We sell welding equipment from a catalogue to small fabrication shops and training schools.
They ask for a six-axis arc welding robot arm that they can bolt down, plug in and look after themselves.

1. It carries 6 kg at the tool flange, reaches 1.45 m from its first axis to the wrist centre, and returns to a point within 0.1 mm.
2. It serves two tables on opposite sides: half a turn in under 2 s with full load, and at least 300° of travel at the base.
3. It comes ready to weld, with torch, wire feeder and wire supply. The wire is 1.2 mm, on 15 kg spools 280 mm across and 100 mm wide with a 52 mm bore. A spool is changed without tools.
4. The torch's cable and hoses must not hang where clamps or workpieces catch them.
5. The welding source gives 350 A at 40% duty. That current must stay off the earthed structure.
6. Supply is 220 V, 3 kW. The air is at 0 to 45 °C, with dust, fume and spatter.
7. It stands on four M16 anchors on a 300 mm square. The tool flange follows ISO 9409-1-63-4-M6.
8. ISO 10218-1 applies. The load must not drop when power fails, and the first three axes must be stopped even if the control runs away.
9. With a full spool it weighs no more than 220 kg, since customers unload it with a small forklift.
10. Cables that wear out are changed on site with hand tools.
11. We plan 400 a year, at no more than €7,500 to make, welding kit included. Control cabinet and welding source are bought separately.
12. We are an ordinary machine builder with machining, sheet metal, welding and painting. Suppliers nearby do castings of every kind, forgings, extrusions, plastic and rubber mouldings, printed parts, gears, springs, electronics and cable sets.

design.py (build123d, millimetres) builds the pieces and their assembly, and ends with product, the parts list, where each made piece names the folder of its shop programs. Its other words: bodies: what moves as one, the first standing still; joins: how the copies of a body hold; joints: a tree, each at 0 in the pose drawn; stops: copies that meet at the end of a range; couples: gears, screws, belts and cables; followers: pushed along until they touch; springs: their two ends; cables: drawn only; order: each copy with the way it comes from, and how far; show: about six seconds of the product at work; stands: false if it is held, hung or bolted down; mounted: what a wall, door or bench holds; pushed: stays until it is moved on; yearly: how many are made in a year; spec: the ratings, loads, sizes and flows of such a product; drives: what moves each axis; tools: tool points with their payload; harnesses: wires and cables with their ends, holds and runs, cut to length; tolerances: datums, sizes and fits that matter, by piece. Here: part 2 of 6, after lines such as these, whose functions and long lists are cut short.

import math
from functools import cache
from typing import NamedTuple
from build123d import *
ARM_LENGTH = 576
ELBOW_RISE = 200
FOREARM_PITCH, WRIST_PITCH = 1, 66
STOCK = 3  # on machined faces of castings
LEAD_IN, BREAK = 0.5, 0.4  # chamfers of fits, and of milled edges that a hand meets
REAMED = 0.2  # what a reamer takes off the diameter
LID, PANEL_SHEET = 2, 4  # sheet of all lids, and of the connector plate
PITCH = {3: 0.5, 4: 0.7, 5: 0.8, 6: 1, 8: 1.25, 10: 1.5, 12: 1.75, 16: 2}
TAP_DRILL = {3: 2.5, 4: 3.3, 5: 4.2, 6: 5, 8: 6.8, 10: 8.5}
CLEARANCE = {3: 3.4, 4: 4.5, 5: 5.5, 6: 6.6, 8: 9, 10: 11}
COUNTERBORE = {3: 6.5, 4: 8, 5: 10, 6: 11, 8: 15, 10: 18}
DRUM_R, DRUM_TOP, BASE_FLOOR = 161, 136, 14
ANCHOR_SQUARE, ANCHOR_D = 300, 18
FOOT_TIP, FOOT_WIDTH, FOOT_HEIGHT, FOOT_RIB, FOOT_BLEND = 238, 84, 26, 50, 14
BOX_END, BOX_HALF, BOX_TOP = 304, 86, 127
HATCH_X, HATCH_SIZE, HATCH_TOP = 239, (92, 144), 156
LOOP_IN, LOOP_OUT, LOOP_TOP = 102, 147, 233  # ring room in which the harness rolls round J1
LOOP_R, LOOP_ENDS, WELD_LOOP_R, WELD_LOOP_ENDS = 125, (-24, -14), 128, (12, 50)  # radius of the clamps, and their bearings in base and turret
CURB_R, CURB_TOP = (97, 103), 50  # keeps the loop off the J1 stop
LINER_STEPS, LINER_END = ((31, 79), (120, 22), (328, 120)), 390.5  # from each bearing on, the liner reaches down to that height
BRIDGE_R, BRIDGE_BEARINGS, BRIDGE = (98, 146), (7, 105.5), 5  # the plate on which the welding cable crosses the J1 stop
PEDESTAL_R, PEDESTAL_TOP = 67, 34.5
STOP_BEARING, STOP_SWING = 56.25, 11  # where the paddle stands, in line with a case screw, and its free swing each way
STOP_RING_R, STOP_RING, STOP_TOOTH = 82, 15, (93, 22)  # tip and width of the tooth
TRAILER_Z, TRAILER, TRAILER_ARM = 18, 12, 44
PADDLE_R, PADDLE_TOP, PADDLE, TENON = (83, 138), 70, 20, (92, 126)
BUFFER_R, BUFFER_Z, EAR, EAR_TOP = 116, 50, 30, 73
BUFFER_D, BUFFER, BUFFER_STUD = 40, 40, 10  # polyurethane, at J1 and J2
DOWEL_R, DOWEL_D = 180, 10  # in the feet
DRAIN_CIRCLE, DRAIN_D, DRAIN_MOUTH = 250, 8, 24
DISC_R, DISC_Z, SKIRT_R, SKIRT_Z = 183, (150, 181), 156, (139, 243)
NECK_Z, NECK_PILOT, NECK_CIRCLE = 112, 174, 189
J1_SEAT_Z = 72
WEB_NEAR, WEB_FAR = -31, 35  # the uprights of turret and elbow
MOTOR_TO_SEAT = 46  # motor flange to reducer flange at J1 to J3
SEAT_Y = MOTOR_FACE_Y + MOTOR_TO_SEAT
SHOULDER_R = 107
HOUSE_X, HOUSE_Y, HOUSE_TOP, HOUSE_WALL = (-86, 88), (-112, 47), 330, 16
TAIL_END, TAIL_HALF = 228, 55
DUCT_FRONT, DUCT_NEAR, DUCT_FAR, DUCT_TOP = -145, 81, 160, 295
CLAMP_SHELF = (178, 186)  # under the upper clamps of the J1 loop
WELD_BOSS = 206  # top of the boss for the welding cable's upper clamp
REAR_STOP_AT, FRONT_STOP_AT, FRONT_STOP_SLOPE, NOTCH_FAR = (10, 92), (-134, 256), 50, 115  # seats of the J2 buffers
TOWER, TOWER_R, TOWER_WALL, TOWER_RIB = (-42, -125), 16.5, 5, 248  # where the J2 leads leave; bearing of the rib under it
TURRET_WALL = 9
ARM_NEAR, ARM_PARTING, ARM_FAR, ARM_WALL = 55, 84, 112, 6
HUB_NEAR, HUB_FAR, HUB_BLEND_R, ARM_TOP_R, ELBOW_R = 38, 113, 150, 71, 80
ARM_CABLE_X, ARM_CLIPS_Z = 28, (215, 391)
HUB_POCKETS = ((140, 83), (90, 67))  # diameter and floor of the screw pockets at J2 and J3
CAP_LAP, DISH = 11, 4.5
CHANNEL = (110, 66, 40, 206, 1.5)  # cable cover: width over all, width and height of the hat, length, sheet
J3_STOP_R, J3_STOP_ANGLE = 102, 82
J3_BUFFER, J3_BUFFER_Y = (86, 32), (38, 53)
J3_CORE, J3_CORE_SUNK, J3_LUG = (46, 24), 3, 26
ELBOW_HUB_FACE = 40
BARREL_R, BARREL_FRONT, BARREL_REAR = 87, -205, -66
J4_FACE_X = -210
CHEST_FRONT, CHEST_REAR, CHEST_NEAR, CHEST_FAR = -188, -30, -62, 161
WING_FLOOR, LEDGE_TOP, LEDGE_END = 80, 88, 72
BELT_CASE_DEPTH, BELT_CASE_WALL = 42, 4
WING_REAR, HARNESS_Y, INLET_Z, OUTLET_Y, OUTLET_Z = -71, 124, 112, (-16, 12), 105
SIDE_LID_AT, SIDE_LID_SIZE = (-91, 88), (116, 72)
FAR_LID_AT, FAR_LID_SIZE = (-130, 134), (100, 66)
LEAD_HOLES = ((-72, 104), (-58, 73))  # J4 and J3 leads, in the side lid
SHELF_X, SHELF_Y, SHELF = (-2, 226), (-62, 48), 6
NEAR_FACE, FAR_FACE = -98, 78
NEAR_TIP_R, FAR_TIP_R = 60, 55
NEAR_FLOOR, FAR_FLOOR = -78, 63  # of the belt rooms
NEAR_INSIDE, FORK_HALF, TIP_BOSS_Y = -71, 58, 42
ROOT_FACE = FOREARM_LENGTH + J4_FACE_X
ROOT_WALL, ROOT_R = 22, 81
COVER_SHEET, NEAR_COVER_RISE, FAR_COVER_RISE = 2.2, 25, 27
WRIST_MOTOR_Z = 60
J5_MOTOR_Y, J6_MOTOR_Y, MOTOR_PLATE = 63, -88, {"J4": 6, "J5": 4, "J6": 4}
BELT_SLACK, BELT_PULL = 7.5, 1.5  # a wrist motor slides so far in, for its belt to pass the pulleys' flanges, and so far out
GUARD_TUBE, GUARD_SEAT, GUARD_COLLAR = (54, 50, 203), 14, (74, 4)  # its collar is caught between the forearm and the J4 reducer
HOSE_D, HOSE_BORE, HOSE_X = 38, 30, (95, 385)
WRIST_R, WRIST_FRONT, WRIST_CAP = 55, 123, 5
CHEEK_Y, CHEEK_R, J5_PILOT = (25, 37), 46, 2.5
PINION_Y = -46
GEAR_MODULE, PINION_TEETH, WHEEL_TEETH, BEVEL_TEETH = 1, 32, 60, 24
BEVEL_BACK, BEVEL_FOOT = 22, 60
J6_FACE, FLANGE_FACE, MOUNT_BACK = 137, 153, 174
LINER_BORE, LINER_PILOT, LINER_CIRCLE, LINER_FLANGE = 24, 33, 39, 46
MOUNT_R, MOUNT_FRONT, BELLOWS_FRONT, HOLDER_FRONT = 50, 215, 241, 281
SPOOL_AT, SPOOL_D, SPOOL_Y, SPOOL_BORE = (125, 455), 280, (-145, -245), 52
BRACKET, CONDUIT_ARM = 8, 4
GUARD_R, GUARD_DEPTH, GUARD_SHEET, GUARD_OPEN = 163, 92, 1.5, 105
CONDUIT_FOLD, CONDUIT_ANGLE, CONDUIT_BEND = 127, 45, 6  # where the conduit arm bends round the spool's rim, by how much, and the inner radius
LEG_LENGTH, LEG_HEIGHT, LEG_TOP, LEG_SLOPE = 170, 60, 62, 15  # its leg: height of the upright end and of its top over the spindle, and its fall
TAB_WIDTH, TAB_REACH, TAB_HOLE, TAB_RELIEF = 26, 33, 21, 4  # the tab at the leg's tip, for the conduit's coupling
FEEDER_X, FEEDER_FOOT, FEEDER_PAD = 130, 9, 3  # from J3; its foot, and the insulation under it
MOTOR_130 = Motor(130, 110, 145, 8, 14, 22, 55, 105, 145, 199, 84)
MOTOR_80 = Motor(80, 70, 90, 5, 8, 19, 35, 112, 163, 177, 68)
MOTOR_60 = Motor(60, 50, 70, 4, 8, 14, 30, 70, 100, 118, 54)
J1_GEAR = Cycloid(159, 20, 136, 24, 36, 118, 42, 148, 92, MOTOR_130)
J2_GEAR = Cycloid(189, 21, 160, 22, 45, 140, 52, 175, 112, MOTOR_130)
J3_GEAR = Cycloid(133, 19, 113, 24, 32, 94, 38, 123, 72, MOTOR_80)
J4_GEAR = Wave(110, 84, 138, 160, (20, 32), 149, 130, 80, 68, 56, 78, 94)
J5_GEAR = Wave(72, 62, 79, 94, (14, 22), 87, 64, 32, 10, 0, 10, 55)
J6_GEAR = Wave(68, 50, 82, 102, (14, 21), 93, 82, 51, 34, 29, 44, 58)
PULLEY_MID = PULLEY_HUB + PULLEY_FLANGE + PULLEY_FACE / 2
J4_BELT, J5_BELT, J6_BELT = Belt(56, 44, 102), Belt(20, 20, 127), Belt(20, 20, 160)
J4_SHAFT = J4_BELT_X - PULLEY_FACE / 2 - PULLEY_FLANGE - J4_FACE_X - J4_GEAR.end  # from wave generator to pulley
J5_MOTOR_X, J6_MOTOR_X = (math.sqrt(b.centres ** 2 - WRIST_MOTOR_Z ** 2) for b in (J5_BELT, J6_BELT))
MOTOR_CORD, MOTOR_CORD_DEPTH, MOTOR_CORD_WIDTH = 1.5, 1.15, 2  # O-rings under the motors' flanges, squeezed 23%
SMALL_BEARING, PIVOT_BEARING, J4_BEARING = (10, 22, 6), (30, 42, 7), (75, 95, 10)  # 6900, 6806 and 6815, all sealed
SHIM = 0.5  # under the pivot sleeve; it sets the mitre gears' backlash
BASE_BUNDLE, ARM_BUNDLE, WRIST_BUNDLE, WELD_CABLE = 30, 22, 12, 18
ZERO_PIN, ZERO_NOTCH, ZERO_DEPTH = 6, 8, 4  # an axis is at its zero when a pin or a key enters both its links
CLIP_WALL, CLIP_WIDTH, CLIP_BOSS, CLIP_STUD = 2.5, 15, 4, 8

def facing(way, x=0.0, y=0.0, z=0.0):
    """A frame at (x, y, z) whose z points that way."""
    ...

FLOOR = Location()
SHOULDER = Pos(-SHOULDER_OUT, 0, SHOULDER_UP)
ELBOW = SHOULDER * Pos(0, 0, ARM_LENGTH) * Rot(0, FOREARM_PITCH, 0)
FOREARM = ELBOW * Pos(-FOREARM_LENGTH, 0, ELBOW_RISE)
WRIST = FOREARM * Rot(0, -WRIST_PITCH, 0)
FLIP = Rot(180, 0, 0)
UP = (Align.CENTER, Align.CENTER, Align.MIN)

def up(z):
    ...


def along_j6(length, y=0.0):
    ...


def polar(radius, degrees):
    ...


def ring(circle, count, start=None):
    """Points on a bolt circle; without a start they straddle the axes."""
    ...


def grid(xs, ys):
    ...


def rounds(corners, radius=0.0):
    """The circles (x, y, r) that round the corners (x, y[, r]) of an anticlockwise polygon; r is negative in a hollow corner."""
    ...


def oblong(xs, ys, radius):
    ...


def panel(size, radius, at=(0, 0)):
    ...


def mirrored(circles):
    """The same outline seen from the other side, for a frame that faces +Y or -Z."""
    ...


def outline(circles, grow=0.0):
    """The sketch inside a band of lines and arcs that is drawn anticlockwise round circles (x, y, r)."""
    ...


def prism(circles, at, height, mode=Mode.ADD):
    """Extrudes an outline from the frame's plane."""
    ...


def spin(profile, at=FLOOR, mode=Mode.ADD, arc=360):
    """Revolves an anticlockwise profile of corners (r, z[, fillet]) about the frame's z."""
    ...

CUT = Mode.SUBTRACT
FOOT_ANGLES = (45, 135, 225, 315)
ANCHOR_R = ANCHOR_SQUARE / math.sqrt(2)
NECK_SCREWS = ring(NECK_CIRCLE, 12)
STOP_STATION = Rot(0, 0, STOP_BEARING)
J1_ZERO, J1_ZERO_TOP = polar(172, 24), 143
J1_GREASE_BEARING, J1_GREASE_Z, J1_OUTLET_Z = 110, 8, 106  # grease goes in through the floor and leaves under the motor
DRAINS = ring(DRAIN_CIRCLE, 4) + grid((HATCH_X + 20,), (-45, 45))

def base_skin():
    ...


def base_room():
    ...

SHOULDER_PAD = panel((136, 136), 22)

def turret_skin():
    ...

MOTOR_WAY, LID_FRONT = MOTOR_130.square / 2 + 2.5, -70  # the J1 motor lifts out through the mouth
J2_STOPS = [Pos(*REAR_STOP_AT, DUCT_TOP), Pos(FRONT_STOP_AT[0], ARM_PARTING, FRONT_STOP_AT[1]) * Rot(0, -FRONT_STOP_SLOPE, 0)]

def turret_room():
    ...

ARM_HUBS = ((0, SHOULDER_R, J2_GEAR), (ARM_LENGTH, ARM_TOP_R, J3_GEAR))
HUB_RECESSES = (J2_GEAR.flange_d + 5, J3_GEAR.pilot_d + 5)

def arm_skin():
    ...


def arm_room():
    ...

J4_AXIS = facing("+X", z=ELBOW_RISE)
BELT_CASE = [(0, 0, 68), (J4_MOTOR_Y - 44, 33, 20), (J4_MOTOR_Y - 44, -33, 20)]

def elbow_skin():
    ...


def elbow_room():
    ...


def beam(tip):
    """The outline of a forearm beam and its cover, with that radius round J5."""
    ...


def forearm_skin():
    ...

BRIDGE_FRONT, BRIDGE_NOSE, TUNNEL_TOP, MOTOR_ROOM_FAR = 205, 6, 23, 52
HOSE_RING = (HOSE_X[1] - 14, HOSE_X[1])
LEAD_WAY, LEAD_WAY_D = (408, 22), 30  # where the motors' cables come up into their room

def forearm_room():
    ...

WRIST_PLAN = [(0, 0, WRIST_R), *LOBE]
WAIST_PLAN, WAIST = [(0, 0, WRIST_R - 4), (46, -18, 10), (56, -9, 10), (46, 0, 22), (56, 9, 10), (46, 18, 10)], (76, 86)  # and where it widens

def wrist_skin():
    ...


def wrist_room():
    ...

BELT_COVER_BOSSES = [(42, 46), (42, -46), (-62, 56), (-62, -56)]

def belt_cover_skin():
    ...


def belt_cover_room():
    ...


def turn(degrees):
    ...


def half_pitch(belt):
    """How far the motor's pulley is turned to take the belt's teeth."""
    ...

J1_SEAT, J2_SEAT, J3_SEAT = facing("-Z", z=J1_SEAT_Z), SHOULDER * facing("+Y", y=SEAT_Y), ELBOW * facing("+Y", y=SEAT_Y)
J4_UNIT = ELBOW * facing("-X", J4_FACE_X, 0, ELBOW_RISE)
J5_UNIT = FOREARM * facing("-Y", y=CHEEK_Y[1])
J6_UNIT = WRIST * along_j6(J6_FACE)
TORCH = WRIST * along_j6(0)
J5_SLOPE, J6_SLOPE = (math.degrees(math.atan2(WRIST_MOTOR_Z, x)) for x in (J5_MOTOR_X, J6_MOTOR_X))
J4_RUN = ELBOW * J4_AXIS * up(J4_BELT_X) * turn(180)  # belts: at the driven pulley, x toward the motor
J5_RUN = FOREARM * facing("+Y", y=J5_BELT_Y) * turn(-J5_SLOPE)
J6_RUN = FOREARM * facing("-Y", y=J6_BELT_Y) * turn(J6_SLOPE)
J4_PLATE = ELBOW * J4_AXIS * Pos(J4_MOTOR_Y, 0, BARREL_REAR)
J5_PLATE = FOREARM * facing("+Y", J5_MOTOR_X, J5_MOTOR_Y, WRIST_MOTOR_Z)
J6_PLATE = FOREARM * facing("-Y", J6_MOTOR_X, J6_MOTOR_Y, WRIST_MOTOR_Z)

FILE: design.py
J5_ROTOR = J5_PLATE * turn(-J5_SLOPE) * half_pitch(J5_BELT)
J6_ROTOR = J6_PLATE * turn(J6_SLOPE) * half_pitch(J6_BELT)
J4_DRIVER, J5_DRIVER, J6_DRIVER = (run * Pos(belt.centres, 0, -PULLEY_MID) * half_pitch(belt)
                                   for run, belt in ((J4_RUN, J4_BELT), (J5_RUN, J5_BELT), (J6_RUN, J6_BELT)))
J5_DRIVEN, J6_DRIVEN = J5_RUN * up(-PULLEY_MID), J6_RUN * up(-PULLEY_MID)
PINION_TURN = 180 / BEVEL_TEETH - (J6_SLOPE - WRIST_PITCH) % (360 / BEVEL_TEETH)  # tooth into gap
WHEEL_TURN = (180 - PINION_TURN * PINION_TEETH) / WHEEL_TEETH
INPUT_APEX = FOREARM * facing("-Y", y=PINION_Y) * turn(J6_SLOPE)
PINION_APEX = WRIST * along_j6(0, PINION_Y) * turn(PINION_TURN)
INPUT_BEARINGS, PINION_BEARINGS = (BEVEL_BACK + 1, 40.5), (BEVEL_BACK + 1, 58)  # from the apex
BEVEL_CASE_Y, BEVEL_CASE_R, PINION_ROOM = (-68, -27), 26, 35
SPIGOT_D, RETAINER = 37, (18, 2)  # the bevel housing's spigot; bore and thickness of the ring that it clamps over the pinion's bearings
PINION_FACE, WHEEL_FACE = (69, 81), 9
SPINDLE = facing("-Y", SPOOL_AT[0], HOUSE_Y[0], SPOOL_AT[1])
SPINDLE_D, SPINDLE_FLANGE, SPINDLE_LENGTH = 20, (56, 10), 100
DRAG_SPRING, THRUST_WASHER = (2.5, 28, 20, 32), (20.5, 30, 2)  # wire, outside, fitted and free length of the spool's brake spring
BOARD_SIZE, BOARD, BOARD_DROP = (62, 112), 1.6, 15
BOARD_HOLES = grid((-26, 26), (-51, 51))
CELL_X, ENCODER_PLUG_X, ENCODER_PLUG_PITCH, TRUNK_PLUG_X = (-20, -2), 12.5, 15.5, 25.5
SOCKET_CUTOUT, POWER_AT, SIGNAL_AT, WELD_AT, GAS_AT, EARTH_AT = (65, 35), (23, 33), (23, 95), (-53, 33), (-52, 72), (-52, 100)  # room for hoods 57 wide
SOCKET_HOLES, SOCKET_FLANGE = grid((-41.5, 41.5), (-16, 16)), 4  # size 10B: 83 x 32
LOCK_WASHER, GUARD_SPACER = (4.3, 8, 0.8), (6.4, 12, 1.6)  # the spacers lie in the guard's holes, so that the screws clamp steel only
FEEDER_BUSH, FEEDER_WASHER = (6.4, 10, 20, 3), (6.4, 18, 1.6)  # bore, sleeve, collar and its height; ISO 7093
WELD_HOLE, GAS_HOLE, COUPLING_HOLE = 24.5, 12.5, 12.5
INSERT = (6, 0.75, 6)  # outer thread, its pitch, length
BEVEL_DOWEL, BEVEL_DOWEL_AT = (4, 12), (33, 22)

AT = {
    "Base": FLOOR,
    "Connector plate": facing("+X", BOX_END),
    "Battery lid": Pos(HATCH_X, 0, HATCH_TOP),
    "Encoder board": facing("-Z", HATCH_X, 0, HATCH_TOP - BOARD_DROP),
    "J1 reducer case": J1_SEAT, "J1 reducer carrier": J1_SEAT * turn(10),  # two of its screws straddle the grease passage
    "J1 motor flange": up(J1_SEAT_Z),
    "J1 stop ring": STOP_STATION * turn(180) * J1_SEAT * up(J1_GEAR.flange),
    "J1 trailing ring": STOP_STATION * up(TRAILER_Z),
    "J1 stop paddle": STOP_STATION * facing("-Y", y=PADDLE / 2),
    "Loop liner": turn(LINER_STEPS[0][0]), "Loop bridge": up(EAR_TOP),
    "Turret": FLOOR,
    "Turret lid": up(HOUSE_TOP),
    "Duct lid": up(DUCT_TOP), "Duct seal": up(DUCT_TOP + LID),
    "J2 reducer case": J2_SEAT, "J2 reducer carrier": J2_SEAT,
    "Lower arm": SHOULDER,
    "Shoulder cap": SHOULDER * facing("+Y", y=HUB_FAR),
    "Elbow cap": SHOULDER * facing("+Y", y=HUB_FAR, z=ARM_LENGTH),
    "Cable cover": SHOULDER * facing("+Y", ARM_CABLE_X, ARM_FAR, sum(ARM_CLIPS_Z) / 2),
    "J3 stop block": SHOULDER * facing("-Y", 0, ARM_NEAR + J3_CORE_SUNK, ARM_LENGTH - J3_STOP_R),
    "J3 stop buffer": SHOULDER * facing("-Y", 0, J3_BUFFER_Y[1], ARM_LENGTH - J3_STOP_R),
    "J3 reducer case": J3_SEAT, "J3 reducer carrier": SHOULDER * facing("+Y", y=SEAT_Y, z=ARM_LENGTH),
    "Elbow housing": ELBOW,
    "Elbow lid": ELBOW * facing("-Y", SIDE_LID_AT[0], CHEST_NEAR, SIDE_LID_AT[1]),
    "Junction lid": ELBOW * facing("+Y", FAR_LID_AT[0], CHEST_FAR, FAR_LID_AT[1]),
    "J4 reducer case": J4_UNIT, "J4 reducer output": J4_UNIT, "J4 wave generator": J4_UNIT,
    "J4 input shaft": ELBOW * J4_AXIS * up(J4_FACE_X + J4_GEAR.end),
    "J4 pulley": ELBOW * J4_AXIS * up(J4_FACE_X + J4_GEAR.end + J4_SHAFT),
    "J4 motor plate": J4_PLATE, "Wrist motor plate": J5_PLATE,
    "J4 belt cover": ELBOW * J4_AXIS * up(BARREL_REAR),
    "Feeder shelf": ELBOW * up(LEDGE_TOP),
    "Feeder pad": ELBOW * Pos(FEEDER_X, 0, LEDGE_TOP + SHELF),
    "Wire feeder": ELBOW * Pos(FEEDER_X, 0, LEDGE_TOP + SHELF + FEEDER_PAD),
    "Forearm": FOREARM,
    "Guard tube": FOREARM * facing("+X", ROOT_FACE - GUARD_SEAT),
    "Side cover": FOREARM * facing("-Y", y=NEAR_FACE),
    "Far side cover": FOREARM * facing("+Y", y=FAR_FACE),
    "J5 reducer case": J5_UNIT, "J5 reducer output": J5_UNIT * turn(WRIST_PITCH), "J5 wave generator": J5_UNIT * turn(J5_SLOPE),
    "Pivot sleeve": FOREARM * facing("-Y", y=NEAR_FLOOR), "Pivot shim": FOREARM * facing("-Y", y=NEAR_FLOOR),
    "Wrist housing": WRIST, "Bevel housing": WRIST,
    "J6 reducer case": J6_UNIT, "J6 reducer output": J6_UNIT, "J6 wave generator": J6_UNIT * turn(WHEEL_TURN),
    "J6 wheel": J6_UNIT * turn(WHEEL_TURN) * up(-J6_GEAR.end) * FLIP,
    "Wrist cap": TORCH * up(WRIST_FRONT),
    "Wrist liner": TORCH * up(BEVEL_FOOT),
    "Tool flange": J6_UNIT,
    "Torch adapter": TORCH * up(FLANGE_FACE),
    "Collision mount": TORCH,
    "Spool bracket": SPINDLE,
    "Conduit arm": SPINDLE * up(BRACKET),
    "Spool guard": SPINDLE * up(BRACKET + CONDUIT_ARM),
    "Spool spindle": SPINDLE * up(BRACKET + CONDUIT_ARM + GUARD_SPACER[2]),
}
HUB = AT["Spool spindle"] * up(SPINDLE_FLANGE[1])
SPOOL = SPINDLE * up(HOUSE_Y[0] - SPOOL_Y[0])
SPOOL_WIDTH = SPOOL_Y[0] - SPOOL_Y[1]
CONDUIT_OUTER = CONDUIT_BEND + CONDUIT_ARM
CONDUIT_LEG = Pos(CONDUIT_FOLD, 0, CONDUIT_OUTER) * Rot(0, -CONDUIT_ANGLE, 0) * up(-CONDUIT_OUTER)  # on the conduit arm, where its bend ends
LEG_TIP = Pos(LEG_LENGTH, LEG_TOP) * turn(-LEG_SLOPE)  # on the leg, x along its top edge
CONDUIT_END = AT["Conduit arm"] * CONDUIT_LEG * LEG_TIP * facing("+Y", -TAB_WIDTH / 2, 0, TAB_HOLE)
PANEL = AT["Connector plate"] * up(PANEL_SHEET)

# Clips stand on z = 0 and lead the harness along their y.
BASE_CLIP = turn(LOOP_ENDS[0]) * Pos(LOOP_R, 0, BASE_FLOOR) * turn(180)
SHELF_CLIP = turn(LOOP_ENDS[1]) * Pos(LOOP_R, 0, CLAMP_SHELF[1])
DUCT_CLIP = Pos(22, 132, SKIRT_Z[1] + 1) * turn(86)
OUTLET_SLOPE = 40
OUTLET_CLIP = facing("-Y", -62, DUCT_FAR - TURRET_WALL, DUCT_TOP - 17) * turn(90 - OUTLET_SLOPE)
ARM_CLIPS = [SHOULDER * facing("+Y", ARM_CABLE_X, ARM_FAR, z) * turn(180) for z in ARM_CLIPS_Z]
FOREARM_CLIP = FOREARM * facing("-Y", 331, MOTOR_ROOM_FAR, 42) * turn(90)
CLAMP_POST, POST_LENGTH = ELBOW * facing("+X", WING_REAR - 4, 126, 158) * turn(72), 90  # keeps the welding cable behind the lower arm
WELD_CLIPS = [  # the welding cable has a way of its own, from the turret on in the open air
    *[turn(bearing) * Pos(WELD_LOOP_R, 0, z) for bearing, z in zip(WELD_LOOP_ENDS, (EAR_TOP, WELD_BOSS))],
    facing("+Y", 40, DUCT_FAR, 254) * turn(90), facing("+Y", -38, DUCT_FAR, 278) * turn(90 + OUTLET_SLOPE),
    *[SHOULDER * facing("+Y", ARM_CABLE_X, ARM_FAR + CHANNEL[2] + CHANNEL[4], z) * turn(180) for z in ARM_CLIPS_Z],
    CLAMP_POST * up(POST_LENGTH)]
INLET = ELBOW * facing("+X", WING_REAR - 2.5, HARNESS_Y, INLET_Z)
OUTLETS = [ELBOW * facing("+X", CHEST_REAR + 1, y, OUTLET_Z) for y in OUTLET_Y]  # to the feeder, and to the wrist
WELD_OUTLET = facing("+Y", 200, TAIL_HALF, 250)
TOWER_TOP = Pos(*TOWER, DUCT_TOP)
LEAD_GROMMETS = [ELBOW * facing("-Y", x, CHEST_NEAR - LID, z) for x, z in LEAD_HOLES]
INLET_SIZE, OUTLET_SIZES = (28, ARM_BUNDLE, 9), ((18, 13, 9), (18, WRIST_BUNDLE, 9))  # grommets: hole, bore, wall
TOWER_SIZE, LEAD_SIZE, WELD_SIZE = (18, 13.5, 8, 12), (16, 12, LID), (25, WELD_CABLE, 11)  # the first has a tall collar
FOREARM_GROMMET, FOREARM_SIZE = FOREARM * facing("-Z", *LEAD_WAY, TUNNEL_TOP + 0.5) * turn(35), (LEAD_WAY_D, WRIST_BUNDLE, 5)
GROMMET_SLEEVE = up(-FOREARM_SIZE[2] / 2) * Rot(0, 45, 0)
GREASE_PLUGS = [  # inlets and outlets of J2 and J3: frame, piece, wall
    *[(SHOULDER * facing("+Y", y=floor - DISH, z=z), "Lower arm", floor - SEAT_Y - gear.out - 2 * DISH) for (z, _, gear), (_, floor) in zip(ARM_HUBS, HUB_POCKETS)],
    (SHOULDER * facing("+Z", 0, -18, SHOULDER_R - 4), "Turret", SHOULDER_R - 3 - MOTOR_130.pilot / 2),
    (ELBOW * facing("+X", ELBOW_R - 5, -20, 0), "Elbow housing", ELBOW_R - 4 - MOTOR_80.pilot / 2)]
PORT, INLET_PLUG, ACCESS_PLUG = (8, 1, 8), (10, 1, 8), (20, 1.5, 10)  # thread, pitch and length of the taper plugs
GREASE_PORTS = [  # J1's outlet; inlet and outlet of the mitre gears' room and of the spur gears' room: frame, piece, depth
    (facing("+Y", 0, LOOP_IN, J1_OUTLET_Z), "J1 motor flange", LOOP_IN - MOTOR_130.pilot / 2 + 1),
    *[(WRIST * facing(way, 0, PINION_Y, z), "Bevel housing", 8) for way, z in (("+Z", BEVEL_CASE_R), ("-Z", -BEVEL_CASE_R))],
    *[(TORCH * turn(angle) * facing("+X", WAIST_PLAN[0][2], 0, 71.5), "Wrist housing", 19) for angle in (120, 240)]]
J1_INLET, J1_INLET_STEP = turn(J1_GREASE_BEARING) * facing("+X", DRUM_R, 0, J1_GREASE_Z), 100  # the passage narrows between the carrier screws
J1_ACCESS = facing("+Y", 0, DRUM_R - 2, J1_OUTLET_Z)  # with J1 at its zero, the outlet lies behind this plug


# ======== Screws, and the holes that they ask for

class Screws(NamedTuple):
    """Cap screws at spots on the tapped face, whose frame points at their heads. through: (piece, thickness) from that face up."""
    at: Location
    spots: list
    size: int
    length: int
    into: str
    through: list
    sunk: float = 0  # depth of the counterbore
    wall: float = 0  # given where the thread runs right through

    @property
    def grip(self):
        return sum(thickness for _, thickness in self.through)

    @property
    def places(self):
        return [self.at * Pos(x, y, self.grip) for x, y in self.spots]


class Bore(NamedTuple):
    """A hole that goes in against its frame's z."""
    at: Location
    d: float
    depth: float
    open: bool = True
    thread: int = 0
    pitch: float = 0
    tapped: float = 0
    kind: str = "drill"  # or "flat", "ream"


def corners(size, inset):
    return grid(*[(inset - side / 2, side / 2 - inset) for side in size])


def cover_spots(tip):
    """Eight screws along the rim of a side cover."""
    rim = outline(beam(tip), -4).outer_wire()
    wanted = [(-30, 52), (-30, -52), (150, -14), (270, 10), (398, 12), (392, 92), (270, 104), (150, 82)]
    return [tuple(rim.closest_points(Vector(p))[0])[:2] for p in wanted]


def cycloid_screws(joint, gear, seat, link, housing, case, carrier, sunk=0, also=()):
    """case: size and length; carrier: count, size, length and the link's wall; also: what else the case screws hold."""
    pinion_end, shaft_end = gear.out - 10, gear.motor.shaft_length - MOTOR_TO_SEAT
    return {
        f"{joint} case screw": Screws(seat, ring(gear.case_circle, 16), *case, housing, [(f"{joint} reducer case", gear.flange), *also]),
        f"{joint} carrier screw": Screws(AT[f"{joint} reducer carrier"] * up(gear.out), ring(gear.carrier_circle, carrier[0]), *carrier[1:3],
                                         f"{joint} reducer carrier", [(link, carrier[3])], sunk),
        f"{joint} motor screw": Screws(seat * up(-MOTOR_TO_SEAT) * FLIP, ring(gear.motor.circle, 4), gear.motor.screw, 25 if gear.motor.screw == 8 else 20,
                                       housing, [("motor", gear.motor.flange)]),
        f"{joint} pinion screw": Screws(seat * up(shaft_end), [(0, 0)], 6, 5 * round((pinion_end - shaft_end + 12) / 5), "rotor", [("pinion", pinion_end - shaft_end)])}


WRIST_PLATE = [(-46, -13, 8), (-24, -22, 7), (24, -22, 7), (37, -14, 5), (37, 14, 5), (24, 22, 7), (-24, 22, 7), (-46, 13, 8)]
PLATES = {"J4": (MOTOR_80, panel((116, 84), 8), grid((-49, 49), (-20, 20))),  # outline and screws of the motor plates
          **dict.fromkeys(("J5", "J6"), (MOTOR_60, WRIST_PLATE, grid((-45, 39), (-12, 12))))}
PLATE_AT = {"J4": J4_PLATE, "J5": J5_PLATE, "J6": J6_PLATE}
TOOL_CIRCLE, TOOL_PILOT, TOOL_SPIGOT, TOOL_DEPTH, TOOL_PIN = 63, 40, 80, 6, 6  # ISO 9409-1-63-4-M6: recess 40 H7 and spigot 80 h8, both free for 6
FLANGE_RIM = (-1.5, FLANGE_FACE - J6_FACE - TOOL_DEPTH)
PIVOT_CIRCLE = 84
J1_FLANGE = (28, 40, 46)  # heights of the J1 motor flange's rim and top
J1_RIM = J1_FLANGE[1] - J1_FLANGE[0]
SCREWS = {
    **cycloid_screws("J1", J1_GEAR, J1_SEAT, "Base", "J1 motor flange", (6, 50), (9, 10, 35, 19), sunk=11, also=[("J1 stop ring", STOP_RING)]),
    **cycloid_screws("J2", J2_GEAR, J2_SEAT, "Lower arm", "Turret", (8, 35), (12, 10, 35, 18)),
    **cycloid_screws("J3", J3_GEAR, J3_SEAT, "Lower arm", "Elbow housing", (5, 30), (9, 8, 30, 16)),
    "Neck screw": Screws(facing("-Z", z=NECK_Z), NECK_SCREWS, 8, 30, "Turret", [("J1 motor flange", J1_RIM)]),
    "Bridge screw": Screws(AT["Loop bridge"], [polar(BRIDGE_R[0] + 8, STOP_BEARING + side * 44) for side in (-1, 1)], 4, 12, "Base", [("Loop bridge", BRIDGE)]),
    "Connector plate screw": Screws(AT["Connector plate"], grid((-74, 74), (14, 62, 110)), 4, 10, "Base", [("Connector plate", PANEL_SHEET)]),
    "Socket screw": Screws(PANEL, [(x + u, y + v) for x, y in (POWER_AT, SIGNAL_AT) for u, v in SOCKET_HOLES], 4, 8, "Connector plate", [("socket", SOCKET_FLANGE)], wall=PANEL_SHEET),
    "Earth screw": Screws(AT["Connector plate"] * Pos(*EARTH_AT) * FLIP, [(0, 0)], 4, 5, "Connector plate", [("washer", LOCK_WASHER[2])], wall=PANEL_SHEET),
    "Base earth screw": Screws(Pos(225, 52, BASE_FLOOR - 2), [(0, 0)], 4, 8, "floor", [("washer", LOCK_WASHER[2])]),
    "Battery lid screw": Screws(AT["Battery lid"], corners(HATCH_SIZE, 7), 4, 10, "Base", [("Battery lid", LID)]),
    "Standoff screw": Screws(AT["Battery lid"], BOARD_HOLES, 3, 8, "standoff", [("Battery lid", LID)]),
    "Board screw": Screws(AT["Encoder board"], BOARD_HOLES, 3, 8, "standoff", [("board", BOARD)]),
    "Turret lid screw": Screws(AT["Turret lid"], [(LID_FRONT + 12, HOUSE_Y[0] + 9), (8, HOUSE_Y[0] + 9), *grid((HOUSE_X[1] - 12,), (HOUSE_Y[0] + 9, HOUSE_Y[1] - 9))],
                               4, 8, "Turret", [("Turret lid", LID)]),
    "Duct lid screw": Screws(AT["Duct lid"], [(TAIL_END - 8, 8 - TAIL_HALF), (TAIL_END - 8, TAIL_HALF - 8), (115, 5 - TAIL_HALF), (50, DUCT_FAR - 4.5), (-30, DUCT_FAR - 4.5),
                                             (-72, 74), (DUCT_FRONT + 7, DUCT_FAR - 7)], 4, 8, "Turret", [("Duct lid", LID)]),
    **{f"{name} screw": Screws(AT[name], ring(d + CAP_LAP, count), 4, 8, "Lower arm", [(name, LID)])
       for name, (d, _), count in zip(("Shoulder cap", "Elbow cap"), HUB_POCKETS, (6, 4))},
    "Cable cover screw": Screws(AT["Cable cover"], corners((CHANNEL[0] - 12, ARM_CLIPS_Z[1] - ARM_CLIPS_Z[0]), 0), 4, 8, "Lower arm", [("Cable cover", CHANNEL[4])]),
    "J3 stop screw": Screws(AT["J3 stop block"], [(-12, 0), (12, 0)], 8, 25, "Lower arm", [("J3 stop block", 11.5)], sunk=8.5),
    "Elbow lid screw": Screws(AT["Elbow lid"], corners(SIDE_LID_SIZE, 6), 4, 8, "Elbow housing", [("Elbow lid", LID)]),
    "Junction lid screw": Screws(AT["Junction lid"], corners(FAR_LID_SIZE, 6), 4, 8, "Elbow housing", [("Junction lid", LID)]),
    "J4 case screw": Screws(J4_UNIT * up(-J4_GEAR.flange[1]), ring(J4_GEAR.case_circle, 12), 5, 20, "Elbow housing", [("J4 reducer case", 12)]),
    "J4 output screw": Screws(J4_UNIT, ring(J4_GEAR.out_circle, 8), 6, 35, "J4 reducer output", [("Forearm", ROOT_WALL)]),
    "J4 pulley screw": Screws(AT["J4 input shaft"], ring(65, 6), 4, 80, "J4 wave generator", [("shaft", J4_SHAFT), ("J4 pulley", 8)], sunk=4),
    "J4 cover screw": Screws(AT["J4 belt cover"], BELT_COVER_BOSSES, 4, 40, "Elbow housing", [("J4 belt cover", BELT_CASE_DEPTH - 7)], sunk=7),
    **{f"{joint} plate screw": Screws(PLATE_AT[joint], slots, 4, MOTOR_PLATE[joint] + 6, link, [("slot", MOTOR_PLATE[joint])], wall=wall)
       for (joint, (_, _, slots)), link, wall in zip(PLATES.items(), ("Elbow housing", "Forearm", "Forearm"), (0, 11, 0))},
    **{f"{joint} motor screw": Screws(PLATE_AT[joint] * FLIP, ring(motor.circle, 4), motor.screw, motor.flange + MOTOR_PLATE[joint], plate, [("motor", motor.flange)], wall=MOTOR_PLATE[joint])
       for (joint, (motor, _, _)), plate in zip(PLATES.items(), ("J4 motor plate", "Wrist motor plate", "its twin"))},
    "Shelf screw": Screws(AT["Feeder shelf"], grid((10, 60), (-50, 24)), 6, 16, "Elbow housing", [("Feeder shelf", SHELF)]),
    "Feeder screw": Screws(AT["Feeder pad"], grid((-48, 5), (-40,)) + grid((-48, 84), (37,)), 6, 25, "Feeder shelf",
                           [("Feeder pad", FEEDER_PAD), ("bush", FEEDER_FOOT + FEEDER_BUSH[3]), ("washer", FEEDER_WASHER[2])], wall=SHELF),
    "J5 case screw": Screws(J5_UNIT * up(-J5_GEAR.flange[0]) * FLIP, ring(J5_GEAR.case_circle, 12), 3, 16, "Forearm", [("J5 reducer case", 8)], wall=9),
    "J5 output screw": Screws(AT["J5 reducer output"], ring(J5_GEAR.out_circle, 16), 3, 16, "J5 reducer output", [("Wrist housing", 7)], sunk=3),
    "Pivot screw": Screws(AT["Pivot sleeve"], ring(PIVOT_CIRCLE, 6), 4, 12, "Forearm", [("Pivot shim", SHIM), ("Pivot sleeve", 6 - SHIM)], wall=NEAR_INSIDE - NEAR_FLOOR),
    "Bevel housing screw": Screws(TORCH * up(BEVEL_FOOT) * FLIP, [(33, 31), (33, -31)], 5, 20, "Wrist housing", [("Bevel housing", 10)]),
    "Liner screw": Screws(AT["Wrist liner"] * FLIP, [polar(LINER_CIRCLE / 2, side * 35) for side in (-1, 1)], 3, 8, "Wrist housing", [("Wrist liner", 3)], wall=7),
    "J6 wheel screw": Screws(AT["J6 wheel"], ring(38, 6), 3, 10, "J6 wave generator", [("J6 wheel", WHEEL_FACE - 3)], sunk=3, wall=6.5),
    "J6 case screw": Screws(J6_UNIT * up(-J6_GEAR.flange[1]), ring(J6_GEAR.case_circle, 16), 4, 20, "Wrist housing", [("J6 reducer case", 7), ("Wrist cap", WRIST_CAP)]),
    "Tool flange screw": Screws(J6_UNIT, ring(J6_GEAR.out_circle, 8), 4, 16, "J6 reducer output", [("Tool flange", 9.5)], sunk=6.5),
    "Adapter screw": Screws(AT["Torch adapter"], ring(TOOL_CIRCLE, 4), 6, 20, "Tool flange", [("Torch adapter", 11)], sunk=10, wall=FLANGE_FACE - J6_FACE),
    "Mount screw": Screws(TORCH * up(MOUNT_BACK), ring(89, 4, 15), 4, 50, "insert", [("Collision mount", MOUNT_FRONT - MOUNT_BACK - 1)]),
    "Side cover screw": Screws(AT["Side cover"], cover_spots(NEAR_TIP_R), 3, 8, "Forearm", [("Side cover", COVER_SHEET)]),
    "Far cover screw": Screws(AT["Far side cover"], [(x, -z) for x, z in cover_spots(FAR_TIP_R)], 3, 8, "Forearm", [("Far side cover", COVER_SHEET)]),
    "Bracket screw": Screws(SPINDLE, [(-92, -189), (-74, -162)], 10, 20, "Turret", [("Spool bracket", BRACKET)], wall=HOUSE_WALL),
    "Spindle screw": Screws(AT["Spool spindle"] * FLIP, ring(42, 4), 6, 20, "Spool spindle",
                            [("spacer", GUARD_SPACER[2]), ("Conduit arm", CONDUIT_ARM), ("Spool bracket", BRACKET)], wall=SPINDLE_FLANGE[1]),
}


def tapping(at, size, engaged, wall=0):
    """A tapped hole: through a wall, or blind with room for the screw's tip and the tap's."""
    pitch = PITCH[size]
    tapped = wall or math.ceil(2 * engaged + 4 * pitch) / 2
    return Bore(at, TAP_DRILL[size], wall or tapped + math.ceil(5 * pitch) / 2, bool(wall), size, pitch, tapped)


J5_ZERO = Pos(-42, 0)  # with the wrist straight
OTHER_HOLES = [  # piece, hole
    *[("Base", Bore(Pos(*polar(ANCHOR_R, angle), FOOT_HEIGHT - 2), ANCHOR_D, FOOT_HEIGHT - 2)) for angle in FOOT_ANGLES],
    *[("Base", Bore(facing("-Z", *polar(DOWEL_R, angle)), DOWEL_D, FOOT_HEIGHT, kind="ream")) for angle in FOOT_ANGLES],
    ("Base", Bore(up(J1_SEAT_Z - J1_GEAR.out), 10, J1_SEAT_Z - J1_GEAR.out - J1_GREASE_Z + 3, False)),  # from the grease passage into the carrier's bore
    ("Base", Bore(J1_ACCESS, ACCESS_PLUG[0] - ACCESS_PLUG[1], 12, True, *ACCESS_PLUG[:2], 12)),
    ("Base", Bore(J1_INLET, INLET_PLUG[0] - INLET_PLUG[1], J1_INLET_STEP, False, *INLET_PLUG[:2], 10)), ("Base", Bore(J1_INLET * up(-J1_INLET_STEP), 6, DRUM_R - J1_INLET_STEP, False)),
    *[(piece, Bore(at, PORT[0] - PORT[1], depth, True, *PORT[:2], min(10, depth))) for at, piece, depth in GREASE_PORTS],
    ("Base", Bore(Pos(*J1_ZERO, J1_ZERO_TOP), ZERO_PIN, 12, False, kind="ream")),
    ("Turret", Bore(facing("-Z", *J1_ZERO, DISC_Z[0] - 1), ZERO_PIN, DISC_Z[1] - DISC_Z[0] + 3, kind="ream")),
    ("Pivot sleeve", Bore(AT["Pivot sleeve"] * J5_ZERO * up(6), ZERO_PIN + 1, 6)), ("Pivot shim", Bore(AT["Pivot shim"] * J5_ZERO * up(SHIM), ZERO_PIN + 1, SHIM)),
    *[("Pivot sleeve", tapping(AT["Pivot sleeve"] * Pos(x, y, 6), 4, 0, 6 - SHIM)) for x, y in ring(PIVOT_CIRCLE, 2, 60)],  # two of its own screws jack it out here
    ("Forearm", Bore(AT["Pivot sleeve"] * J5_ZERO, ZERO_PIN, NEAR_INSIDE - NEAR_FLOOR, kind="ream")),
    ("Bevel housing", Bore(WRIST * facing("-Y", y=BEVEL_CASE_Y[0]) * J5_ZERO, ZERO_PIN, 6, False, kind="ream")),
    *[(piece, Bore(TORCH * Pos(*BEVEL_DOWEL_AT, BEVEL_FOOT) * side, BEVEL_DOWEL[0], BEVEL_DOWEL[1] / 2 + room, False, kind="ream"))
      for piece, side, room in (("Wrist housing", FLIP, 0), ("Bevel housing", FLOOR, 1))],
    ("J1 stop paddle", tapping(AT["J1 stop paddle"] * Pos(BUFFER_R, BUFFER_Z, PADDLE), 8, BUFFER_STUD, PADDLE)),
    *[("Turret", tapping(at, 8, BUFFER_STUD)) for at in J2_STOPS],
    *[("J4 input shaft", Bore(AT["J4 input shaft"] * Pos(x, y) * end, CLEARANCE[4], J4_SHAFT / 2))  # drilled from both ends
      for x, y in SCREWS["J4 pulley screw"].spots for end in (FLIP, up(J4_SHAFT))],
    *[("Torch adapter", Bore(TORCH * Pos(x, y, MOUNT_BACK), 5.2, 7, True, *INSERT[:2], 7)) for x, y in SCREWS["Mount screw"].spots],
    *[("Wire feeder", Bore(AT["Wire feeder"] * Pos(x, y, FEEDER_FOOT), FEEDER_BUSH[1] + 0.4, FEEDER_FOOT)) for x, y in SCREWS["Feeder screw"].spots],
    ("Base", tapping(WELD_CLIPS[0], 8, CLIP_STUD)),
    *[("Turret", tapping(at, 8, CLIP_STUD, TURRET_WALL)) for at in WELD_CLIPS[2:4]],
    *[("Cable cover", Bore(at, CLEARANCE[8], CHANNEL[4])) for at in WELD_CLIPS[4:6]],
    ("Elbow housing", tapping(CLAMP_POST, 8, CLIP_STUD, CLIP_STUD)), ("Elbow housing", Bore(CLAMP_POST * up(2), 15, 2, False, kind="flat")),
    ("Turret", Bore(WELD_OUTLET, WELD_SIZE[0], WELD_SIZE[2])),
    ("Base", tapping(BASE_CLIP * up(-BASE_FLOOR) * FLIP, 8, CLIP_STUD, BASE_FLOOR)),
    ("Base", tapping(SCREWS["Base earth screw"].at * up(2 - BASE_FLOOR) * FLIP, 4, 8, BASE_FLOOR - 2)),
    ("Turret", tapping(SHELF_CLIP * up(-CLIP_STUD) * FLIP, 8, CLIP_STUD, CLAMP_SHELF[1] - CLAMP_SHELF[0])), ("Turret", tapping(WELD_CLIPS[1], 8, CLIP_STUD)),
    ("Turret", tapping(DUCT_CLIP, 8, CLIP_STUD, SKIRT_Z[1] + 1 - LOOP_TOP)),
    ("Turret", tapping(OUTLET_CLIP * up(-TURRET_WALL) * FLIP, 8, CLIP_STUD, TURRET_WALL)),
    ("Turret", Bore(TOWER_TOP, TOWER_SIZE[0], TOWER_SIZE[2])),
    *[("Lower arm", tapping(clip, 8, CLIP_STUD)) for clip in ARM_CLIPS],
    ("Forearm", tapping(FOREARM_CLIP * up(MOTOR_ROOM_FAR - FAR_FLOOR) * FLIP, 8, CLIP_STUD, FAR_FLOOR - MOTOR_ROOM_FAR)),
    ("Elbow housing", Bore(INLET * up(1), INLET_SIZE[0], INLET_SIZE[2] + 1, kind="flat")),
    *[("Elbow housing", Bore(at * up(2), size[0], size[2] + 4, kind="flat")) for at, size in zip(OUTLETS, OUTLET_SIZES)],
    *[(piece, Bore(at, 9, wall, True, 10, 1, min(11, wall))) for at, piece, wall in GREASE_PLUGS],
    *[("Spool guard", Bore(AT["Spool guard"] * Pos(x, y, GUARD_SHEET), GUARD_SPACER[1] + 0.5, GUARD_SHEET)) for x, y in SCREWS["Spindle screw"].spots],
    ("Conduit arm", Bore(CONDUIT_END, COUPLING_HOLE, CONDUIT_ARM)),
    ("Tool flange", Bore(AT["Torch adapter"] * Pos(0, TOOL_CIRCLE / 2), TOOL_PIN, FLANGE_FACE - J6_FACE + 1.5, kind="ream")),
    ("Torch adapter", Bore(TORCH * Pos(0, TOOL_CIRCLE / 2, MOUNT_BACK), TOOL_PIN + 0.2, MOUNT_BACK - FLANGE_FACE)),
]


def holes(name):
    """The drilled holes of a piece, in its own coordinates."""
    found = [hole for piece, hole in OTHER_HOLES if piece == name]
    for screws in SCREWS.values():
        for x, y in screws.spots:
            at = screws.at * Pos(x, y)
            if screws.into == name:
                found.append(tapping(at, screws.size, screws.length - screws.grip, screws.wall))
            for piece, thickness in screws.through:
                at = at * up(thickness)
                if piece == name:
                    found.append(Bore(at * up(screws.sunk), CLEARANCE[screws.size], thickness + screws.sunk))
                    if screws.sunk:
                        found.append(Bore(at * up(screws.sunk), COUNTERBORE[screws.size], screws.sunk, False, kind="flat"))
    return [hole._replace(at=AT[name].inverse() * hole.at) for hole in found]


def drill(name):
    """Cuts the piece's holes from the part being built."""
    bits = [hole.at * FLIP * Solid.make_cylinder(d / 2, depth) for hole in holes(name)
            for d, depth in ((hole.d, hole.depth), (hole.thread, hole.tapped)) if d and (d == hole.thread or depth > hole.tapped)]
    pilots = [hole.at * FLIP * Solid.make_cylinder((hole.d - REAMED) / 2, hole.depth + 1) for hole in holes(name) if hole.kind == "ream" and not hole.open]
    add(bits + pilots, mode=CUT)


# ======== Faces and seats that are milled on the castings

class Seat(NamedTuple):
    """Everything inside the outline is cut away, from the frame's plane up to height. lead: the height of a chamfered mouth."""
    what: str
    at: Location
    circles: list
    height: float
    lead: float = 0

    @property
    def grade(self):
        """Fits are bored as far as the boring head goes, and milled beyond."""
        return "H7" if self.circles[0][2] <= 50 else "H8"


def disc(d):
    return [(0, 0, d / 2)]


def grown(circles, by):
    return [(x, y, r + by) for x, y, r in circles]

def cycloid_seats(gear, seat, pad):
    deep, wall = gear.pilot + 0.5, MOTOR_TO_SEAT - gear.pilot - 0.5
    return [Seat("reducer flange seat", seat, disc(gear.flange_d + 2), WEB_FAR - SEAT_Y),
            Seat("reducer pilot", seat * up(-deep), disc(gear.pilot_d), deep, deep),
            Seat("motor pilot", seat * up(-MOTOR_TO_SEAT - STOCK - 1), disc(gear.motor.pilot), wall + STOCK + 1),
            Seat("motor face", seat * up(-MOTOR_TO_SEAT) * FLIP, pad, STOCK + 0.5),
            Seat("O-ring recess", seat * up(MOTOR_CORD_DEPTH - MOTOR_TO_SEAT) * FLIP, disc(gear.motor.pilot + 2 * MOTOR_CORD_WIDTH), MOTOR_CORD_DEPTH)]


def plug_seats(name):
    return [Seat("plug seat", AT[name].inverse() * at, disc(16), 6) for at, piece, _ in GREASE_PLUGS if piece == name]


def zero_notch(face, radius, depth=ZERO_DEPTH):
    """A notch in a link's face, which has its full width from that radius outward along the frame's x."""
    return Seat("zero notch", face * up(-depth), [(radius, 0, ZERO_NOTCH / 2), (radius + 14, 0, ZERO_NOTCH / 2)], depth + 1)


ZERO_R = {"J2": 95, "J3": 65, "J4": 76, "J6": 47.5}  # both notches of an axis begin at the same radius
J2_ZERO, J3_ZERO = Rot(0, -60, 0), Rot(0, 10, 0)  # where the notches lie round these axes
PLATE_SEAT = [(x - BELT_SLACK if x < 0 else x + BELT_PULL, y, r + 1) for x, y, r in WRIST_PLATE]
J4_SEAT = facing("-X", J4_FACE_X + J4_GEAR.flange[1], 0, ELBOW_RISE)
BEVEL_SPIGOT = PINION_BEARINGS[1] + SMALL_BEARING[2]
SPIGOT_DEPTH = BEVEL_SPIGOT + RETAINER[1] - BEVEL_FOOT
J6_REAR = J6_FACE - J6_GEAR.rear - 0.5
CHEEK_FLOOR, CHEEK_GROOVE = facing("-Y", y=CHEEK_Y[0] + 2), (52, 72.5)
NOTCH_TOP = FRONT_STOP_AT[0] + (DUCT_TOP - FRONT_STOP_AT[1]) / math.tan(math.radians(FRONT_STOP_SLOPE))
DUCT_LID = rounds([(NOTCH_TOP, HOUSE_Y[1] + 8), (LID_FRONT, HOUSE_Y[1] + 8, 2), (LID_FRONT, HOUSE_Y[1] + 1, 2),
                   (HOUSE_X[1] + 2, HOUSE_Y[1] + 1, 1), (HOUSE_X[1] + 2, -TAIL_HALF), (TAIL_END - 1, -TAIL_HALF), (TAIL_END - 1, TAIL_HALF),
                   (155, TAIL_HALF), (70, DUCT_FAR, 28), (DUCT_FRONT + 2, DUCT_FAR), (DUCT_FRONT + 2, NOTCH_FAR), (NOTCH_TOP, NOTCH_FAR)], 4)
SEATS = {
    "Base": [Seat("floor face", facing("-Z"), oblong((-200, BOX_END + 20), (-200, 200), 12), STOCK),
             Seat("connector face", facing("+X", BOX_END), oblong((-100, 100), (-15, 140), 12), 5),
             Seat("lid face", Pos(HATCH_X, 0, HATCH_TOP), grown(panel(HATCH_SIZE, 4), 10), STOCK),
             Seat("pedestal face", up(PEDESTAL_TOP), disc(2 * PEDESTAL_R + 10), STOCK),
             Seat("carrier pilot", up(J1_SEAT_Z - J1_GEAR.out), disc(J1_GEAR.carrier_d), 4.5, 4.5),
             *[Seat("anchor spot face", Pos(*polar(ANCHOR_R, angle), FOOT_HEIGHT - 2), disc(36), 2) for angle in FOOT_ANGLES]],
    "Turret": [*cycloid_seats(J2_GEAR, J2_SEAT, grown(SHOULDER_PAD, 2)), *plug_seats("Turret"),
               Seat("neck face", facing("-Z", z=NECK_Z), disc(2 * LOOP_IN + 8), STOCK),
               Seat("neck pilot", facing("-Z", z=NECK_Z + 7), disc(NECK_PILOT), 7, 7),
               Seat("lid face", up(HOUSE_TOP), rounds([(LID_FRONT - 4, HOUSE_Y[0] - 8), (HOUSE_X[1] + 8, HOUSE_Y[0] - 8), (HOUSE_X[1] + 8, HOUSE_Y[1] + 10),
                                                      (-50, HOUSE_Y[1] + 10), (-50, -66, 1), (LID_FRONT - 4, -66)], 11), 5),
               Seat("duct face", up(DUCT_TOP), rounds([(DUCT_FRONT - 12, HOUSE_Y[1] + 7), (-40, HOUSE_Y[1] + 7, 1), (0, HOUSE_Y[1] + 0.5), (HOUSE_X[1] + 1, HOUSE_Y[1] + 0.5, 1), (HOUSE_X[1] + 1, -TAIL_HALF - 12),
                                                     (TAIL_END + 3, -TAIL_HALF - 12), (TAIL_END + 3, DUCT_FAR + 8), (DUCT_FRONT - 12, DUCT_FAR + 8)], 11), 7),
               Seat("grommet seat", TOWER_TOP, disc(25), 5), zero_notch(SHOULDER * J2_ZERO * facing("+Y", y=WEB_FAR), ZERO_R["J2"])],
    "Lower arm": [seat for (z, _, gear), recess, (d, floor) in zip(ARM_HUBS, HUB_RECESSES, HUB_POCKETS) for seat in (
        Seat("reducer recess", facing("-Y", y=SEAT_Y + gear.body + 2, z=z), disc(recess), SEAT_Y + gear.body + 2 - HUB_NEAR),
        Seat("carrier pilot", facing("-Y", y=SEAT_Y + gear.out, z=z), disc(gear.carrier_d), gear.out - gear.body - 2, gear.out - gear.body - 2),
        Seat("screw pocket", facing("+Y", y=floor, z=z), disc(d), HUB_FAR - floor))] + [
        Seat("hub face", facing("-Y", y=ELBOW_HUB_FACE, z=ARM_LENGTH), disc(2 * ARM_TOP_R + 6), ELBOW_HUB_FACE - HUB_NEAR),  # the heads of the J3 case screws pass it
        Seat("seat of the stop block", SHOULDER.inverse() * AT["J3 stop block"], grown(panel(J3_CORE, 8), 0.1), J3_CORE_SUNK + 1),
        zero_notch(J2_ZERO * facing("-Y", y=HUB_NEAR), ZERO_R["J2"]), zero_notch(up(ARM_LENGTH) * J3_ZERO * facing("-Y", y=ELBOW_HUB_FACE), ZERO_R["J3"])],
    "Elbow housing": [*cycloid_seats(J3_GEAR, facing("+Y", y=SEAT_Y), panel((87, 87), 11)), *plug_seats("Elbow housing"),
                      Seat("barrel face", facing("-X", BARREL_FRONT, 0, ELBOW_RISE), disc(2 * BARREL_R + 6), STOCK),
                      Seat("J4 flange seat", J4_SEAT, disc(J4_GEAR.flange_d + 2), J4_FACE_X + J4_GEAR.flange[1] - BARREL_FRONT),
                      Seat("J4 pilot", J4_SEAT * up(-25), disc(J4_GEAR.rear_d), 25, 25),
                      zero_notch(J3_ZERO * facing("+Y", y=WEB_FAR), ZERO_R["J3"]), zero_notch(facing("-X", BARREL_FRONT, 0, ELBOW_RISE) * turn(180), ZERO_R["J4"]),
                      Seat("belt case face", J4_AXIS * up(BARREL_REAR), grown(BELT_CASE, 2), 7),
                      Seat("J4 bearing seat", J4_AXIS * up(BARREL_REAR - 17), disc(J4_BEARING[1] + 0.1), 17, 17),  # the bearing is bonded where its shaft puts it
                      Seat("ledge", up(LEDGE_TOP), oblong((CHEST_REAR + 2.2, LEDGE_END + 10), (CHEST_NEAR - 12, WEB_FAR + 14), 11), 4)],
    "J4 belt cover": [Seat("joint face", facing("-Z"), grown(BELT_CASE, 8), STOCK),
                      Seat("hole for the guard tube", facing("-Z", z=BELT_CASE_DEPTH + 0.5), disc(GUARD_TUBE[0] + 2), BELT_CASE_WALL + 0.5)],
    "Forearm": [Seat("cover face", facing("-Y", y=NEAR_FACE), grown(beam(NEAR_TIP_R), 6), STOCK),
                Seat("cover face", facing("+Y", y=FAR_FACE), mirrored(grown(beam(FAR_TIP_R), 6)), STOCK),
                Seat("sleeve seat", facing("-Y", y=NEAR_FLOOR), disc(96), 2),
                Seat("sleeve bore", facing("-Y", y=NEAR_INSIDE + 1), disc(J5_GEAR.out_d), 8, 8),
                Seat("J6 plate seat", facing("-Y", J6_MOTOR_X, J6_MOTOR_Y, WRIST_MOTOR_Z), PLATE_SEAT, J6_MOTOR_Y - NEAR_FACE),
                Seat("J5 flange seat", facing("+Y", y=CHEEK_Y[1] + J5_GEAR.flange[0]), disc(J5_GEAR.flange_d + 1), FAR_FACE - CHEEK_Y[1] - J5_GEAR.flange[0]),
                Seat("J5 pilot", facing("+Y", y=TIP_BOSS_Y - 1), disc(J5_GEAR.front_d), 10, 10),
                Seat("J5 plate seat", facing("+Y", J5_MOTOR_X, J5_MOTOR_Y, WRIST_MOTOR_Z), PLATE_SEAT, FAR_FACE - J5_MOTOR_Y),
                Seat("root face", facing("+X", ROOT_FACE + 3), disc(2 * ROOT_R + 6), 6),
                Seat("J4 pilot", facing("+X", ROOT_FACE), disc(J4_GEAR.out_d), 3, 3),
                Seat("recess for the guard tube's collar", facing("+X", ROOT_FACE - GUARD_COLLAR[1]), disc(GUARD_COLLAR[0] + 0.5), GUARD_COLLAR[1]),
                Seat("guard tube seat", facing("+X", ROOT_FACE - GUARD_SEAT), disc(GUARD_TUBE[0] + 0.1), GUARD_SEAT - GUARD_COLLAR[1], GUARD_SEAT - GUARD_COLLAR[1]),
                Seat("cable bore", facing("+X", ROOT_FACE - ROOT_WALL - 1), disc(GUARD_TUBE[1]), 9),
                Seat("hose ring", facing("+X", HOSE_RING[0] - 1), disc(HOSE_D), 16), zero_notch(facing("+X", ROOT_FACE + 3), ZERO_R["J4"])],
    "Wrist housing": [Seat("front face", along_j6(WRIST_FRONT - 0.2), grown(WRIST_PLAN, 4), 4),
                      Seat("J6 flange seat", along_j6(J6_FACE - J6_GEAR.flange[1]), disc(J6_GEAR.flange_d + 1), 7),
                      Seat("J6 pilot", along_j6(J6_REAR), disc(J6_GEAR.rear_d), 30.5, 30.5),
                      Seat("gear room", along_j6(BEVEL_FOOT + 7), disc(66), J6_REAR - BEVEL_FOOT - 7),
                      Seat("liner bore", along_j6(BEVEL_FOOT - 5), disc(LINER_PILOT), 12),
                      Seat("bevel housing face", along_j6(BEVEL_FOOT) * FLIP, oblong((21, 80), (-64, 64), 11), 4),
                      Seat("liner spot face", along_j6(BEVEL_FOOT) * FLIP, disc(LINER_FLANGE + 1), 4),
                      Seat("spigot seat", along_j6(BEVEL_FOOT + SPIGOT_DEPTH, PINION_Y) * FLIP, disc(SPIGOT_D), SPIGOT_DEPTH, SPIGOT_DEPTH),
                      Seat("pinion room", along_j6(PINION_FACE[1] + 2, PINION_Y) * FLIP, disc(PINION_ROOM), PINION_FACE[1] + 2 - BEVEL_FOOT - SPIGOT_DEPTH),
                      Seat("cheek face", facing("+Y", y=CHEEK_Y[1] + J5_PILOT), disc(2 * FAR_TIP_R + 2), 3.5),
                      Seat("J5 pilot", facing("+Y", y=CHEEK_Y[1]), disc(J5_GEAR.out_d), J5_PILOT, J5_PILOT)],
    "Wrist cap": [zero_notch(up(WRIST_CAP) * turn(180), ZERO_R["J6"], WRIST_CAP + 0.3)],
    "Tool flange": [zero_notch(up(FLANGE_RIM[0]) * FLIP * turn(180), ZERO_R["J6"], FLANGE_RIM[1] - FLANGE_RIM[0] + 0.3)],
}


def machine(name):
    """Mills the seats of a casting and drills its holes."""
    for seat in SEATS[name]:
        prism(seat.circles, seat.at, seat.height + 0.2, CUT)
        if seat.lead:
            with Locations(seat.at * up(seat.lead - 2 * LEAD_IN)):
                Cone(seat.circles[0][2] - LEAD_IN, seat.circles[0][2] + LEAD_IN + 0.1, 2 * LEAD_IN + 0.1, align=UP, mode=CUT)
    drill(name)


# ======== Made pieces: castings

def make_base():
    with BuildPart() as base:
        add(base_skin())
        add(base_room(), mode=CUT)
        machine("Base")
        spin([(PEDESTAL_R, TRAILER_Z), (PEDESTAL_R + 19, TRAILER_Z), (PEDESTAL_R + 19, CURB_TOP), (PEDESTAL_R, CURB_TOP)], mode=CUT)  # journal of the trailing ring
        spin([(0, -2.7), (4.5, 0), (0, 0)], J1_INLET * up(-J1_INLET_STEP), CUT)  # the first drill's point
        for x, y in DRAINS:
            spin([(0, 0), (DRAIN_MOUTH / 2, 0), (DRAIN_D / 2, (DRAIN_MOUTH - DRAIN_D) / 2), (DRAIN_D / 2, BASE_FLOOR), (0, BASE_FLOOR)], Pos(x, y), CUT)
    return base.part


def make_turret():
    with BuildPart() as turret:
        add(turret_skin())
        add(turret_room(), mode=CUT)
        machine("Turret")
    return turret.part


def make_lower_arm():
    with BuildPart() as arm:
        add(arm_skin())
        add(arm_room(), mode=CUT)
        machine("Lower arm")
    return arm.part


def make_elbow_housing():
    with BuildPart() as elbow:
        add(elbow_skin())
        add(elbow_room(), mode=CUT)
        machine("Elbow housing")
    return elbow.part


def make_j4_belt_cover():
    with BuildPart() as cover:
        add(belt_cover_skin())
        add(belt_cover_room(), mode=CUT)
        machine("J4 belt cover")
    return cover.part


def make_forearm():
    with BuildPart() as forearm:
        add(forearm_skin())
        add(forearm_room(), mode=CUT)
        machine("Forearm")
    return forearm.part


def make_wrist_housing():
    with BuildPart() as wrist:
        add(wrist_skin())
        add(wrist_room(), mode=CUT)
        inner, outer = (d / 2 for d in CHEEK_GROOVE)
        spin([(inner, 0), (outer, 0), (outer, 4), (inner, 4)], CHEEK_FLOOR, CUT)  # the ring of screws lies round a raised disc
        machine("Wrist housing")
    return wrist.part
